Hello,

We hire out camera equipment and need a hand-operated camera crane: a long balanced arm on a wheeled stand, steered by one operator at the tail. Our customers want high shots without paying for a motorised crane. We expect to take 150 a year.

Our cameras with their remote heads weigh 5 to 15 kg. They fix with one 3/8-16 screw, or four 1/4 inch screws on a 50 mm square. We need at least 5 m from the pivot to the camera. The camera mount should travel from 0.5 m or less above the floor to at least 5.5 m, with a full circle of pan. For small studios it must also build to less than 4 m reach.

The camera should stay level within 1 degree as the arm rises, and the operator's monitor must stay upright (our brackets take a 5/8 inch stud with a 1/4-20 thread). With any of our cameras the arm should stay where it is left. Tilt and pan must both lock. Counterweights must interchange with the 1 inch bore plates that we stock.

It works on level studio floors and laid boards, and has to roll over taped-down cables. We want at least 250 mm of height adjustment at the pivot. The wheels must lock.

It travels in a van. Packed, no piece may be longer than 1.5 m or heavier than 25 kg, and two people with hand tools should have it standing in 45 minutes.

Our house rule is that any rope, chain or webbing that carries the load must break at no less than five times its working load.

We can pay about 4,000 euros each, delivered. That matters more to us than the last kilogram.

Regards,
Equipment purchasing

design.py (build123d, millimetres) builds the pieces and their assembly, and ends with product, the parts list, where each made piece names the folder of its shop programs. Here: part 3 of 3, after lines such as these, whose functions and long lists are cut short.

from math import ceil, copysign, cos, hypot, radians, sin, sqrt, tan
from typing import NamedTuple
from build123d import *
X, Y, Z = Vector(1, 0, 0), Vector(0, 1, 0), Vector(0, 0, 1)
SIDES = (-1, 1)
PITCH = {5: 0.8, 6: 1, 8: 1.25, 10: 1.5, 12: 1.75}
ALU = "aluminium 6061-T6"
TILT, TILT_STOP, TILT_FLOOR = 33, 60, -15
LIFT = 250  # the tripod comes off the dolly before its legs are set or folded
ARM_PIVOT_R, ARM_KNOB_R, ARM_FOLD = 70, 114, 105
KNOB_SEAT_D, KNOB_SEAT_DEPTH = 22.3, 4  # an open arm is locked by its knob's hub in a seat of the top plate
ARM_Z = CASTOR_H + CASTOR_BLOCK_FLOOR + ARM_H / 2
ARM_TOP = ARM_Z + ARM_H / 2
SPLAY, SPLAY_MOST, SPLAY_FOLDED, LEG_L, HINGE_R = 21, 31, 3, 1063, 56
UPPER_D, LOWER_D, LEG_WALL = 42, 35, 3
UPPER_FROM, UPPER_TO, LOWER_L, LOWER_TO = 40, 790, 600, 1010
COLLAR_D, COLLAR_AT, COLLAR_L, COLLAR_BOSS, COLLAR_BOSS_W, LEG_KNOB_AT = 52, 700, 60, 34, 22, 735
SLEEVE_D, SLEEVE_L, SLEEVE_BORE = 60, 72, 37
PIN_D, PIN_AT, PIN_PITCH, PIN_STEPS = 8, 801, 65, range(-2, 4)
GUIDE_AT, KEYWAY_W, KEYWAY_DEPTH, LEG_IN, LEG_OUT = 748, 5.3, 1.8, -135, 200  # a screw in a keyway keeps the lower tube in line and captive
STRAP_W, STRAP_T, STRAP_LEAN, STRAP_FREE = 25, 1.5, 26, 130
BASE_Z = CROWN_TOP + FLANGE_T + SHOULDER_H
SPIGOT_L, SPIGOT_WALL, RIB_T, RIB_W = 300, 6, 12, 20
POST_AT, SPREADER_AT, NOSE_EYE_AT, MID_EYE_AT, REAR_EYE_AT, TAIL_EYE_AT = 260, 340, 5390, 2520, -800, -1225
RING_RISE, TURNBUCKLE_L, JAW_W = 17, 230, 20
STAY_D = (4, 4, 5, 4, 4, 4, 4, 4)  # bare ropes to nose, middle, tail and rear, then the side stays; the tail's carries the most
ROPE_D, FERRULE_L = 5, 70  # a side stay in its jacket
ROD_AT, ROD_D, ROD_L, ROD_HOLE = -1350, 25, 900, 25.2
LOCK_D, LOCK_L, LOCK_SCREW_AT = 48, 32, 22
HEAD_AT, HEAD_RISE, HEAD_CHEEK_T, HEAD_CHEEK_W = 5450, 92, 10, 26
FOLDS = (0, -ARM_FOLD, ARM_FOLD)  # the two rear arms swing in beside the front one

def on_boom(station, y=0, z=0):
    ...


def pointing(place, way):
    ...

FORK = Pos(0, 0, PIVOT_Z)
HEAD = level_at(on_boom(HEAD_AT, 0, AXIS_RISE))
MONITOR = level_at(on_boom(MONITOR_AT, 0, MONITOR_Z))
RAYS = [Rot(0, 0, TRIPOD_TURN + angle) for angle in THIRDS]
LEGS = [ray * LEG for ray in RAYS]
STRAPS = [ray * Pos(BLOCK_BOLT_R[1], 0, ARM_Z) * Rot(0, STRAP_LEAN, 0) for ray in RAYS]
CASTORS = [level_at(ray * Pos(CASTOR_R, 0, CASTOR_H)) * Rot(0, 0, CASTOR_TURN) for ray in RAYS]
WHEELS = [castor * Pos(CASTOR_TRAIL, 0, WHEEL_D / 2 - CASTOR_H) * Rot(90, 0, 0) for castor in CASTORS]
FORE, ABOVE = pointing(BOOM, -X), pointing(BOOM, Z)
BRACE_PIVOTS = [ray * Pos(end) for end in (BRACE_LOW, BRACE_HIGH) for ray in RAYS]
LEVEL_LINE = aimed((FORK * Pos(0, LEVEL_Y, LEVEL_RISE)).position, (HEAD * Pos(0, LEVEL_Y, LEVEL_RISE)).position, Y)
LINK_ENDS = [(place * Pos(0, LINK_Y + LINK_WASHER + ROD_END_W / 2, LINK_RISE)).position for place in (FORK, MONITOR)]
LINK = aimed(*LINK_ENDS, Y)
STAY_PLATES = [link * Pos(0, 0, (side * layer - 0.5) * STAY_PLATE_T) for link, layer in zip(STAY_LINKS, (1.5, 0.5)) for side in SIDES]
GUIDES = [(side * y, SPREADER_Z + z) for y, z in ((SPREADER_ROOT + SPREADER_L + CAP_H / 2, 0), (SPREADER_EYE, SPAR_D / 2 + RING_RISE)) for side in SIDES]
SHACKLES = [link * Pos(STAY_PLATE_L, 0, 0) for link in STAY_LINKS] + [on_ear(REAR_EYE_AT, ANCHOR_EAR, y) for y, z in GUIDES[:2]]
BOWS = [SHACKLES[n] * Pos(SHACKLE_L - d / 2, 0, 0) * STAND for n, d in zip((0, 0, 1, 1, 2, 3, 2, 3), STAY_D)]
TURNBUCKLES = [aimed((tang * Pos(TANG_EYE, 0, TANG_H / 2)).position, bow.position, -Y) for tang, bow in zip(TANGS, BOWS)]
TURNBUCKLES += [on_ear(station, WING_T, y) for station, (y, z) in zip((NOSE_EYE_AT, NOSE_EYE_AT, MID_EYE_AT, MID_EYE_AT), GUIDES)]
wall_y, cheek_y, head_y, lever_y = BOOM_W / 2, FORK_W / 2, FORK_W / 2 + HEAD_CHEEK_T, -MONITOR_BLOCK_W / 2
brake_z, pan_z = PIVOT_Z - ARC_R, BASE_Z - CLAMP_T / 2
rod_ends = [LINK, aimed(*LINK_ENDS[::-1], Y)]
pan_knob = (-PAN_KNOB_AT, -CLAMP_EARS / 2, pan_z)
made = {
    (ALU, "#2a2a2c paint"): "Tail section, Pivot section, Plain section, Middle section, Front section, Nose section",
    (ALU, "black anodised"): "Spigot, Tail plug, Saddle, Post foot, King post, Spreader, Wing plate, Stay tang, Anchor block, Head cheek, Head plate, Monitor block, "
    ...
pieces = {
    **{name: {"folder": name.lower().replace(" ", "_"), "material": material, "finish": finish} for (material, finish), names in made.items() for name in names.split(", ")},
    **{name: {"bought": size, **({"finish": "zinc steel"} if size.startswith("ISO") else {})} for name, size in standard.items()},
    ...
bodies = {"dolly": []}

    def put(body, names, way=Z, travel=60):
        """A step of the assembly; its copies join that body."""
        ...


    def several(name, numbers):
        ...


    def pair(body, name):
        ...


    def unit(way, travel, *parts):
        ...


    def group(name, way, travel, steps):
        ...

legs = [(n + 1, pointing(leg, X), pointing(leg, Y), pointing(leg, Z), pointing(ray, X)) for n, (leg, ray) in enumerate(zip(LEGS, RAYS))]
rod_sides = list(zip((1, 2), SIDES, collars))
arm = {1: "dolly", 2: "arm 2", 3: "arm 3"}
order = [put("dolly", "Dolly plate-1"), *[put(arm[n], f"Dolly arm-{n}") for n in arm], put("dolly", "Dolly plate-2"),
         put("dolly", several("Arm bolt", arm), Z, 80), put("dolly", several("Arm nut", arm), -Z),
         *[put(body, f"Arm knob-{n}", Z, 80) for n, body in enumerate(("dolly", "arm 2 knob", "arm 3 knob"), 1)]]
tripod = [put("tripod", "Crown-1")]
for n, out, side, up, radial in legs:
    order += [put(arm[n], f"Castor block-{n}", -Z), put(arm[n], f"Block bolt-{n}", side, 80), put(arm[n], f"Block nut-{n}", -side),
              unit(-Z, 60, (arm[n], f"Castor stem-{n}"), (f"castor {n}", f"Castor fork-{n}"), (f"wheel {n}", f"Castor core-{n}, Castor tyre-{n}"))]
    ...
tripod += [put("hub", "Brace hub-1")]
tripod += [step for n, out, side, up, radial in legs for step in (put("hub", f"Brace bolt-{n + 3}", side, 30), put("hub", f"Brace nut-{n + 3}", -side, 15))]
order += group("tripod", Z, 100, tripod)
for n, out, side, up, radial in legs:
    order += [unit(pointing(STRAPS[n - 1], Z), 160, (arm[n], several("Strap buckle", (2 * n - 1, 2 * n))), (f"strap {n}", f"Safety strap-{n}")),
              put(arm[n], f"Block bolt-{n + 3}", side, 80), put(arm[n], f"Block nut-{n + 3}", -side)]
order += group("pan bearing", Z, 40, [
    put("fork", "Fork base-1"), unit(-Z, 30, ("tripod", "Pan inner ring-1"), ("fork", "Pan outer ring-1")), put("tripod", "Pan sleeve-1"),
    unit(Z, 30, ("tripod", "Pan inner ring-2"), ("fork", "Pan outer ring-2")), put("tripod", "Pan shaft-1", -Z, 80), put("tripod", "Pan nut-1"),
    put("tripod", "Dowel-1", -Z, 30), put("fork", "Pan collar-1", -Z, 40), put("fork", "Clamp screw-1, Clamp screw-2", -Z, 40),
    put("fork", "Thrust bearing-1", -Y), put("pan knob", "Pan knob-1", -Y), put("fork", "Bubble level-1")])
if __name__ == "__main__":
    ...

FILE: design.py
    order += [put("tripod", "Centre washer-1", -Z, 30), put("tripod", "Centre bolt-1", -Z)]

    order += group("pivot", Z, 200, [
        put("boom", "Pivot section-1"), put("boom", "Brake arc-1", Y), put("boom", several("Arc rivet", range(1, 5)), Y),
        put("boom", "Tilt pin-1", Y, 110), *pair("boom", "Tilt spacer"),
        *[unit(side * Y, 30, ("boom", f"Tilt inner ring-{n}"), ("fork", f"Tilt outer ring-{n}")) for n, side in zip((1, 2), SIDES)]])
    order += [put("fork", "Near cheek-1", -Y), put("fork", several("Cheek screw", range(1, 5)), -Y),
              put("fork", "Inner pad-1", X, 40), put("fork", "Outer pad-1", Y), put("fork", "Far cheek-1", Y), put("fork", several("Cheek screw", range(6, 10)), Y),
              put("fork", "Thrust bearing-2", Y), put("tilt knob", "Tilt knob-1", Y)]
    for n, name in enumerate(made[ALU, "#2a2a2c paint"].split(", ")[1:], 1):
        spigot = [put("boom", f"Spigot-{n}", -FORE, SPIGOT_L), put("boom", several("Spigot screw", (2 * n - 1, 2 * n)), -Y)]
        order += spigot + [put("boom", "Tail section-1", -FORE, SPIGOT_L)] if n == 1 else group(name, FORE, SPIGOT_L, [put("boom", name + "-1"), *spigot])
        order += [put("boom", f"Joint bolt-{n}", ABOVE, 130), put("boom", f"Joint nut-{n}", -ABOVE), put("boom", f"Joint screw-{n}", -Y)]
    order += [
        put("boom", "Saddle-1", ABOVE), put("boom", "Saddle bolt-1", ABOVE, 130), put("boom", "Saddle nut-1", -ABOVE),
        put("boom", "Post foot-1", ABOVE), put("boom", "Post bolt-1", -ABOVE, 140), put("boom", "King post-1", ABOVE),
        put("boom", "Foot bolt-1", -Y), put("boom", "Foot nut-1", Y), *pair("boom", "Spreader"), put("boom", "Spreader screw-1, Spreader screw-2", FORE),
        *pair("boom", "Spreader cap"), put("boom", "Post cap-1", ABOVE),
        put("boom", "Spreader eye-1, Spreader eye-2", ABOVE), put("boom", "Spreader nut-1, Spreader nut-2", -ABOVE),
        *[put("boom", f"Stay plate-{n}", pointing(place, X)) for n, place in enumerate(STAY_PLATES, 1)], put("boom", "Stay bolt-1", -Y, 70), put("boom", "Stay nut-1", Y),
        put("boom", "Anchor block-1", ABOVE), put("boom", "Wing plate-1, Wing plate-2", ABOVE, 20),
        put("boom", several("Stay tang", range(1, 5)), ABOVE, 20), put("boom", several("Tang bolt", (1, 2, 3)), ABOVE, 150), put("boom", "Anchor bolt-1", ABOVE, 180),
        put("boom", several("Tang nut", range(1, 5)), -ABOVE),
        *[step for n, place in enumerate(SHACKLES, 1) for step in (put("boom", f"Shackle-{n}", pointing(place, X), 40), put("boom", f"Shackle pin-{n}", pointing(place, Z), 40))],

        *[step for n, place in enumerate(TURNBUCKLES, 1) for step in (put(f"stay {n}", f"Turnbuckle-{n}", pointing(place, X), 40), put("boom", f"Jaw pin-{n}", pointing(place, Z), 30))],
        {"put": put("boom", several("Jaw ring", range(1, 9)))["put"], "in_place": "opened"},
        *group("tie", Z, 60, [put("fork", "Tie bar-1"), put("level cable", "Level turnbuckle-1", -Y)]), put("fork", "Cheek screw-5", -Y), put("fork", "Cheek screw-10", Y),
        put("level cable", "Level cable-1", FORE), put("level cable", "Level extension-1", FORE), put("level cable", "Level bolt-1", Y), put("level cable", "Level nut-1", -Y),
        *pair("boom", "Head bush"), put("head", "Head axle-1", Y, 90), put("head", "Tie bar-2", Y, 30),
        *pair("head", "Head cheek"), *pair("head", "Head knob"), *pair("head", "Bar screw"), put("head", "Head plate-1"), put("head", several("Plate screw", range(1, 5))),
        put("boom", "Monitor block-1", ABOVE, 20), put("boom", "Monitor bolt-1", -ABOVE, 130),
        *group("carrier", -Y, 120, [put("monitor", "Monitor lever-1"), put("monitor", "Monitor arm-1", -Y), put("monitor", "Lever screw-1, Lever screw-2", Y),
                                    put("monitor", "Monitor post-1"), put("monitor", "Post screw-1", -Z), put("monitor", "Monitor spigot-1"), put("monitor", "Monitor knob-1", X),
                                    put("monitor", "Link stud-1", Y), put("monitor", "Stud screw-1", -Y),
                                    put("monitor", "Monitor axle-1", Y), put("monitor", "Stud screw-2", -Y)]),
        put("monitor", "Axle washer-1", Y), put("monitor", "Axle screw-1", Y),
        *group("link", Y, 20, [put("link", "Link rod-1"), *[
            put("link", f"{name}-{n}", pointing(place, -X)) for n, place in enumerate(rod_ends, 1) for name in ("Jam nut", "Rod end")]]),
        put("fork", "Link washer-1", Z, 30), put("monitor", "Link washer-2", Z, 30), put("fork", "Link screw-1", Y), put("monitor", "Link screw-2", Y),
        put("boom", "Tail plug-1", -FORE, 80), put("boom", "Plug screw-1, Plug screw-2", -ABOVE), put("boom", "Weight rod-1", Y, ROD_L), put("boom", "Rod knob-1", -FORE),
        *[step for n, side, place in rod_sides for step in (
            put(f"plate {n}", f"Weight plate-{n}", side * Y, ROD_L / 2), put(f"collar {n}", f"Weight collar-{n}", side * Y, ROD_L / 2),
            put(f"collar {n} knob", f"Collar screw-{n}", pointing(place, Y), 25))]]

    def run(d, finish, *points):
        return {"d": d, "finish": finish, "through": [[body, at, way.normalized()] for body, at, way in points]}

    def stay(n, start, end, guide, sleeve):
        """A rope between two eyes, each looped and closed by a sleeved ferrule; a side stay passes a guide on its spreader."""
        necks, ends, d = [], [], STAY_D[n - 1]
        for body, eye, other in (("boom", start, end), (f"stay {n}", end, start)):
            at, axis, way = eye.position, pointing(eye, Z), ((guide or other.position) - eye.position).normalized()
            neck = at + 40 * way
            necks.append((body, neck))
            bight = ((neck, -way), (at + 12 * way - 8 * axis, -way), (at, axis), (at + 12 * way + 8 * axis, way), (neck, way))
            ends += [run(2 * d + 1, sleeve, (body, neck, way), (body, neck + FERRULE_L * way, way)), run(d, "stainless steel", *[(body, *point) for point in bight])]
        line = [necks[0], ("boom", guide), necks[1]] if guide else necks
        return [run(d + 1, "black plastic", (on, a, b - a), (to, b, b - a)) for (on, a), (to, b) in zip(line, line[1:])] + ends

    # The stays are tensioned wire ropes in a jacket, 5 mm at the tail and 4 mm elsewhere, with thimbles, and carry the boom; here they are only drawn
    rope_eyes, guides = [place * Pos(TURNBUCKLE_L, 0, 0) for place in TURNBUCKLES], 4 * [None] + [on_boom(SPREADER_AT, y, z).position for y, z in GUIDES]
    cables = [part for n, (bow, eye, guide) in enumerate(zip(BOWS, rope_eyes, guides), 1)
              for part in stay(n, bow, eye, guide, "#3d8fd1 plastic" if guide else "#e0241b plastic")]
    cables += [{"d": 1.5, "finish": "stainless steel", "through": [  # the safety pins' lanyards
        [body, (leg * Pos(0, -SLEEVE_D / 2 - y, -at)).position, way]
        for body, y, at, way in ((f"pin {n}", 4, PIN_AT, -up), (f"fold {n}", 12, PIN_AT + 85, side), (f"fold {n}", 0, PIN_AT + 22, up))]}
        for (n, out, side, up, radial), leg in zip(legs, LEGS)]

    def hinge(name, on, moves, at, axis, **more):
        return {"name": name, "type": "hinge", "on": on, "moves": moves, "at": at, "axis": axis, **more}

    def slide(name, on, at, axis, reach, comes_out=True, **more):
        return {"name": name, "type": "slide", "on": on, "moves": name, "at": at, "axis": axis, "range": reach, "comes_out": comes_out, **more}

    def thread(name, on, moves, at, axis, d, turns, **more):  # it can be screwed right out
        return {"name": name, "type": "screw", "on": on, "moves": moves, "at": at, "axis": axis, "pitch": PITCH[d], "range": [0, 360 * turns], **more}

    def lock(name, on, at, axis, d, turns=1):
        return thread(name + " lock", on, name + " knob", at, axis, d, turns)

    arm_turns = ceil(KNOB_SEAT_DEPTH / PITCH[8])
    swing = [TILT_FLOOR - TILT, TILT_STOP - TILT]  # the fork allows 49 degrees down, but the nose meets the floor first
    product = {
        "name": "Cable-stayed camera crane on a tripod dolly",
        "yearly": 150,
        "pieces": pieces,
        "bodies": bodies,
        "joins": [  # the glue is epoxy; the sleeve's shoulder takes the leg's load
            *[[f"{a}-{n}", f"{b}-{n}", how] for n in (1, 2, 3) for a, b, how in (
                ("Leg sleeve", "Upper tube", "glue"), ("Brace collar", "Upper tube", "glue"), ("Leg bush", "Leg sleeve", "press"),
                ("Leg head", "Upper tube", "clamp"), ("Leg cap", "Upper tube", "clamp"))],
            *[[f"Jaw ring-{n}", f"Jaw pin-{n}", "linked"] for n in range(1, 9)],
            *[[f"{a}-{n}", f"{b}-1", "press"] for n in (1, 2) for a, b in (
                ("Pan inner ring", "Pan shaft"), ("Pan outer ring", "Fork base"), ("Tilt inner ring", "Tilt pin"), ("Head bush", "Nose section"))],
            ["Tilt pin-1", "Pivot section-1", "press"], ["Dowel-1", "Pan shaft-1", "press"],
            ["Post cap-1", "King post-1", "press"], ["Bubble level-1", "Pan collar-1", "glue"],
            *[[f"Spreader cap-{n}", f"Spreader-{n}", "press"] for n in (1, 2)]],
        "joints": [
            *[joint for n, ray, fold in zip((2, 3), RAYS[1:], FOLDS[1:]) for joint in (
                hinge(arm[n], "dolly", arm[n], (ray * Pos(ARM_PIVOT_R, 0, ARM_Z)).position, Z, range=sorted((0, fold)),
                      after={"tripod": LIFT, f"arm {n} lock": 360 * arm_turns}, holds_by=[f"Arm knob-{n}", "Dolly plate-2"]),
                lock(arm[n], arm[n], (ray * Pos(ARM_KNOB_R, 0, ARM_Z)).position, Z, 8, arm_turns))],
            slide("tripod", "dolly", [0, 0, ARM_TOP], Z, [0, LIFT], after={f"strap {n}": STRAP_FREE for n in (1, 2, 3)}),
            *[joint for (n, out, side, up, radial), leg, loop in zip(legs, LEGS, STRAPS) for joint in (
                slide(f"strap {n}", arm[n], loop.position, pointing(loop, Z), [0, STRAP_FREE], holds_by=[f"Safety strap-{n}", f"Strap buckle-{2 * n}"]),
                hinge(f"fold {n}", "tripod", f"fold {n}", leg.position, side, holds_by=[f"Hinge washer-{2 * n}", "Crown-1"],
                      **({"range": [SPLAY - SPLAY_MOST, SPLAY - SPLAY_FOLDED], "after": {"tripod": LIFT}} if n == 1 else {})),  # the braces fold the other two with it
                hinge(f"brace {n}", f"fold {n}", f"brace {n}", BRACE_PIVOTS[n - 1].position, side),
                lock(f"leg {n}", f"fold {n}", (leg * Pos(LOWER_D / 2, 0, -LEG_KNOB_AT)).position, out, 8),
                slide(f"pin {n}", f"fold {n}", (leg * Pos(0, 0, -PIN_AT)).position, -side, [0, SLEEVE_D + 10]),
                # The pin carries the leg's load, in steps; the knob takes out the play, and the foot's spindle levels between the steps
                slide(f"leg {n}", f"fold {n}", (leg * Pos(0, 0, -PIN_AT)).position, -up, [LEG_IN, LEG_OUT], comes_out=False,
                      after={"tripod": LIFT, f"leg {n} lock": 360, f"pin {n}": SLEEVE_D + 10}, holds_by=[f"Safety pin-{n}", f"Lower tube-{n}"]),
                thread(f"foot {n}", f"leg {n}", f"foot {n}", (leg * Pos(0, 0, -LOWER_TO)).position, -up, 12, PIN_PITCH // PITCH[12],
                       after={"tripod": LIFT}, holds_by=[f"Spindle nut-{n}", f"Foot-{n}"]))],
            hinge("hub", "brace 1", "hub", BRACE_PIVOTS[3].position, pointing(RAYS[0], Y)),
            lock("pan", "fork", pan_knob, -Y, 8),
            lock("tilt", "fork", [0, wall_y, brake_z], Y, 8),
            hinge("pan", "tripod", "fork", [0, 0, BASE_Z], Z, after={"pan lock": 360}, holds_by=["Pan collar-1", "Pan shaft-1"]),
            hinge("tilt", "fork", "boom", FORK.position, Y, range=swing, after={"tilt lock": 360}, holds_by=["Inner pad-1", "Brake arc-1"]),
            *[joint for n, side, place in rod_sides for joint in (
                lock(f"collar {n}", f"collar {n}", (place * Pos(0, 0, LOCK_SCREW_AT)).position, pointing(place, Y), 8),
                slide(f"collar {n}", "boom", place.position, side * Y, [0, ROD_L / 2], after={f"collar {n} lock": 360}, holds_by=[f"Collar screw-{n}", "Weight rod-1"]),
                slide(f"plate {n}", "boom", place.position, side * Y, [0, ROD_L / 2 - wall_y],
                      after={"tilt lock": 360, "tilt": swing[0], f"collar {n} lock": 360, f"collar {n}": ROD_L / 2}))],  # drawn with the boom at its lowest; on site the nose is strapped to its stand
            *[hinge(f"stay {n}", "boom", f"stay {n}", place.position, pointing(place, Z), slack=True) for n, place in enumerate(TURNBUCKLES, 1)],  # each rope holds its turnbuckle in line
            hinge("head", "boom", "head", HEAD.position, Y),
            hinge("level cable", "fork", "level cable", LEVEL_LINE.position, Y),
            hinge("monitor", "boom", "monitor", MONITOR.position, Y),
            hinge("link", "fork", "link", LINK.position, Y),
            *[hinge(f"castor {n}", arm[n], f"castor {n}", place.position, Z) for n, place in enumerate(CASTORS, 1)],
            *[hinge(f"wheel {n}", f"castor {n}", f"wheel {n}", place.position, pointing(place, -Z)) for n, place in enumerate(WHEELS, 1)]],
        "loops": [{"between": ["level cable", "head"], "at": (LEVEL_LINE * Pos(HEAD_AT, 0, 0)).position, "axis": Y},
                  {"between": ["link", "monitor"], "at": LINK_ENDS[1], "axis": Y},
                  *[{"between": [f"brace {n}", "hub"], "at": BRACE_PIVOTS[n + 2].position, "axis": side} for n, out, side, up, radial in legs[1:]]],
        "stops": [{"joint": "tilt", "at": swing[1], "between": ["Pivot section-1", "Fork base-1"]}],
        "rolls": {"along": pointing(CASTORS[0], X), "wheels": [[f"wheel {n}", f"Castor tyre-{n}"] for n in (1, 2, 3)]},
        "cables": cables,
        "order": order,
        "show": [{"move": {"tilt lock": 360, "pan lock": 360}, "seconds": 0.5}, {"move": {"tilt": -42}, "seconds": 2},
                 {"move": {"tilt": 10, "pan": 40}, "seconds": 2}, {"move": {"tilt": 0, "pan": 0, "roll": -400}, "seconds": 1.5}],
        "carries": [{"on": ["Head plate-1"], "newtons": 150}, {"on": ["Weight rod-1"], "newtons": 640}],
        "spec": {"work": [{"drive": "tilt", "by": "arm", "out": "head", "travel": TILT_STOP - TILT_FLOOR}]}}
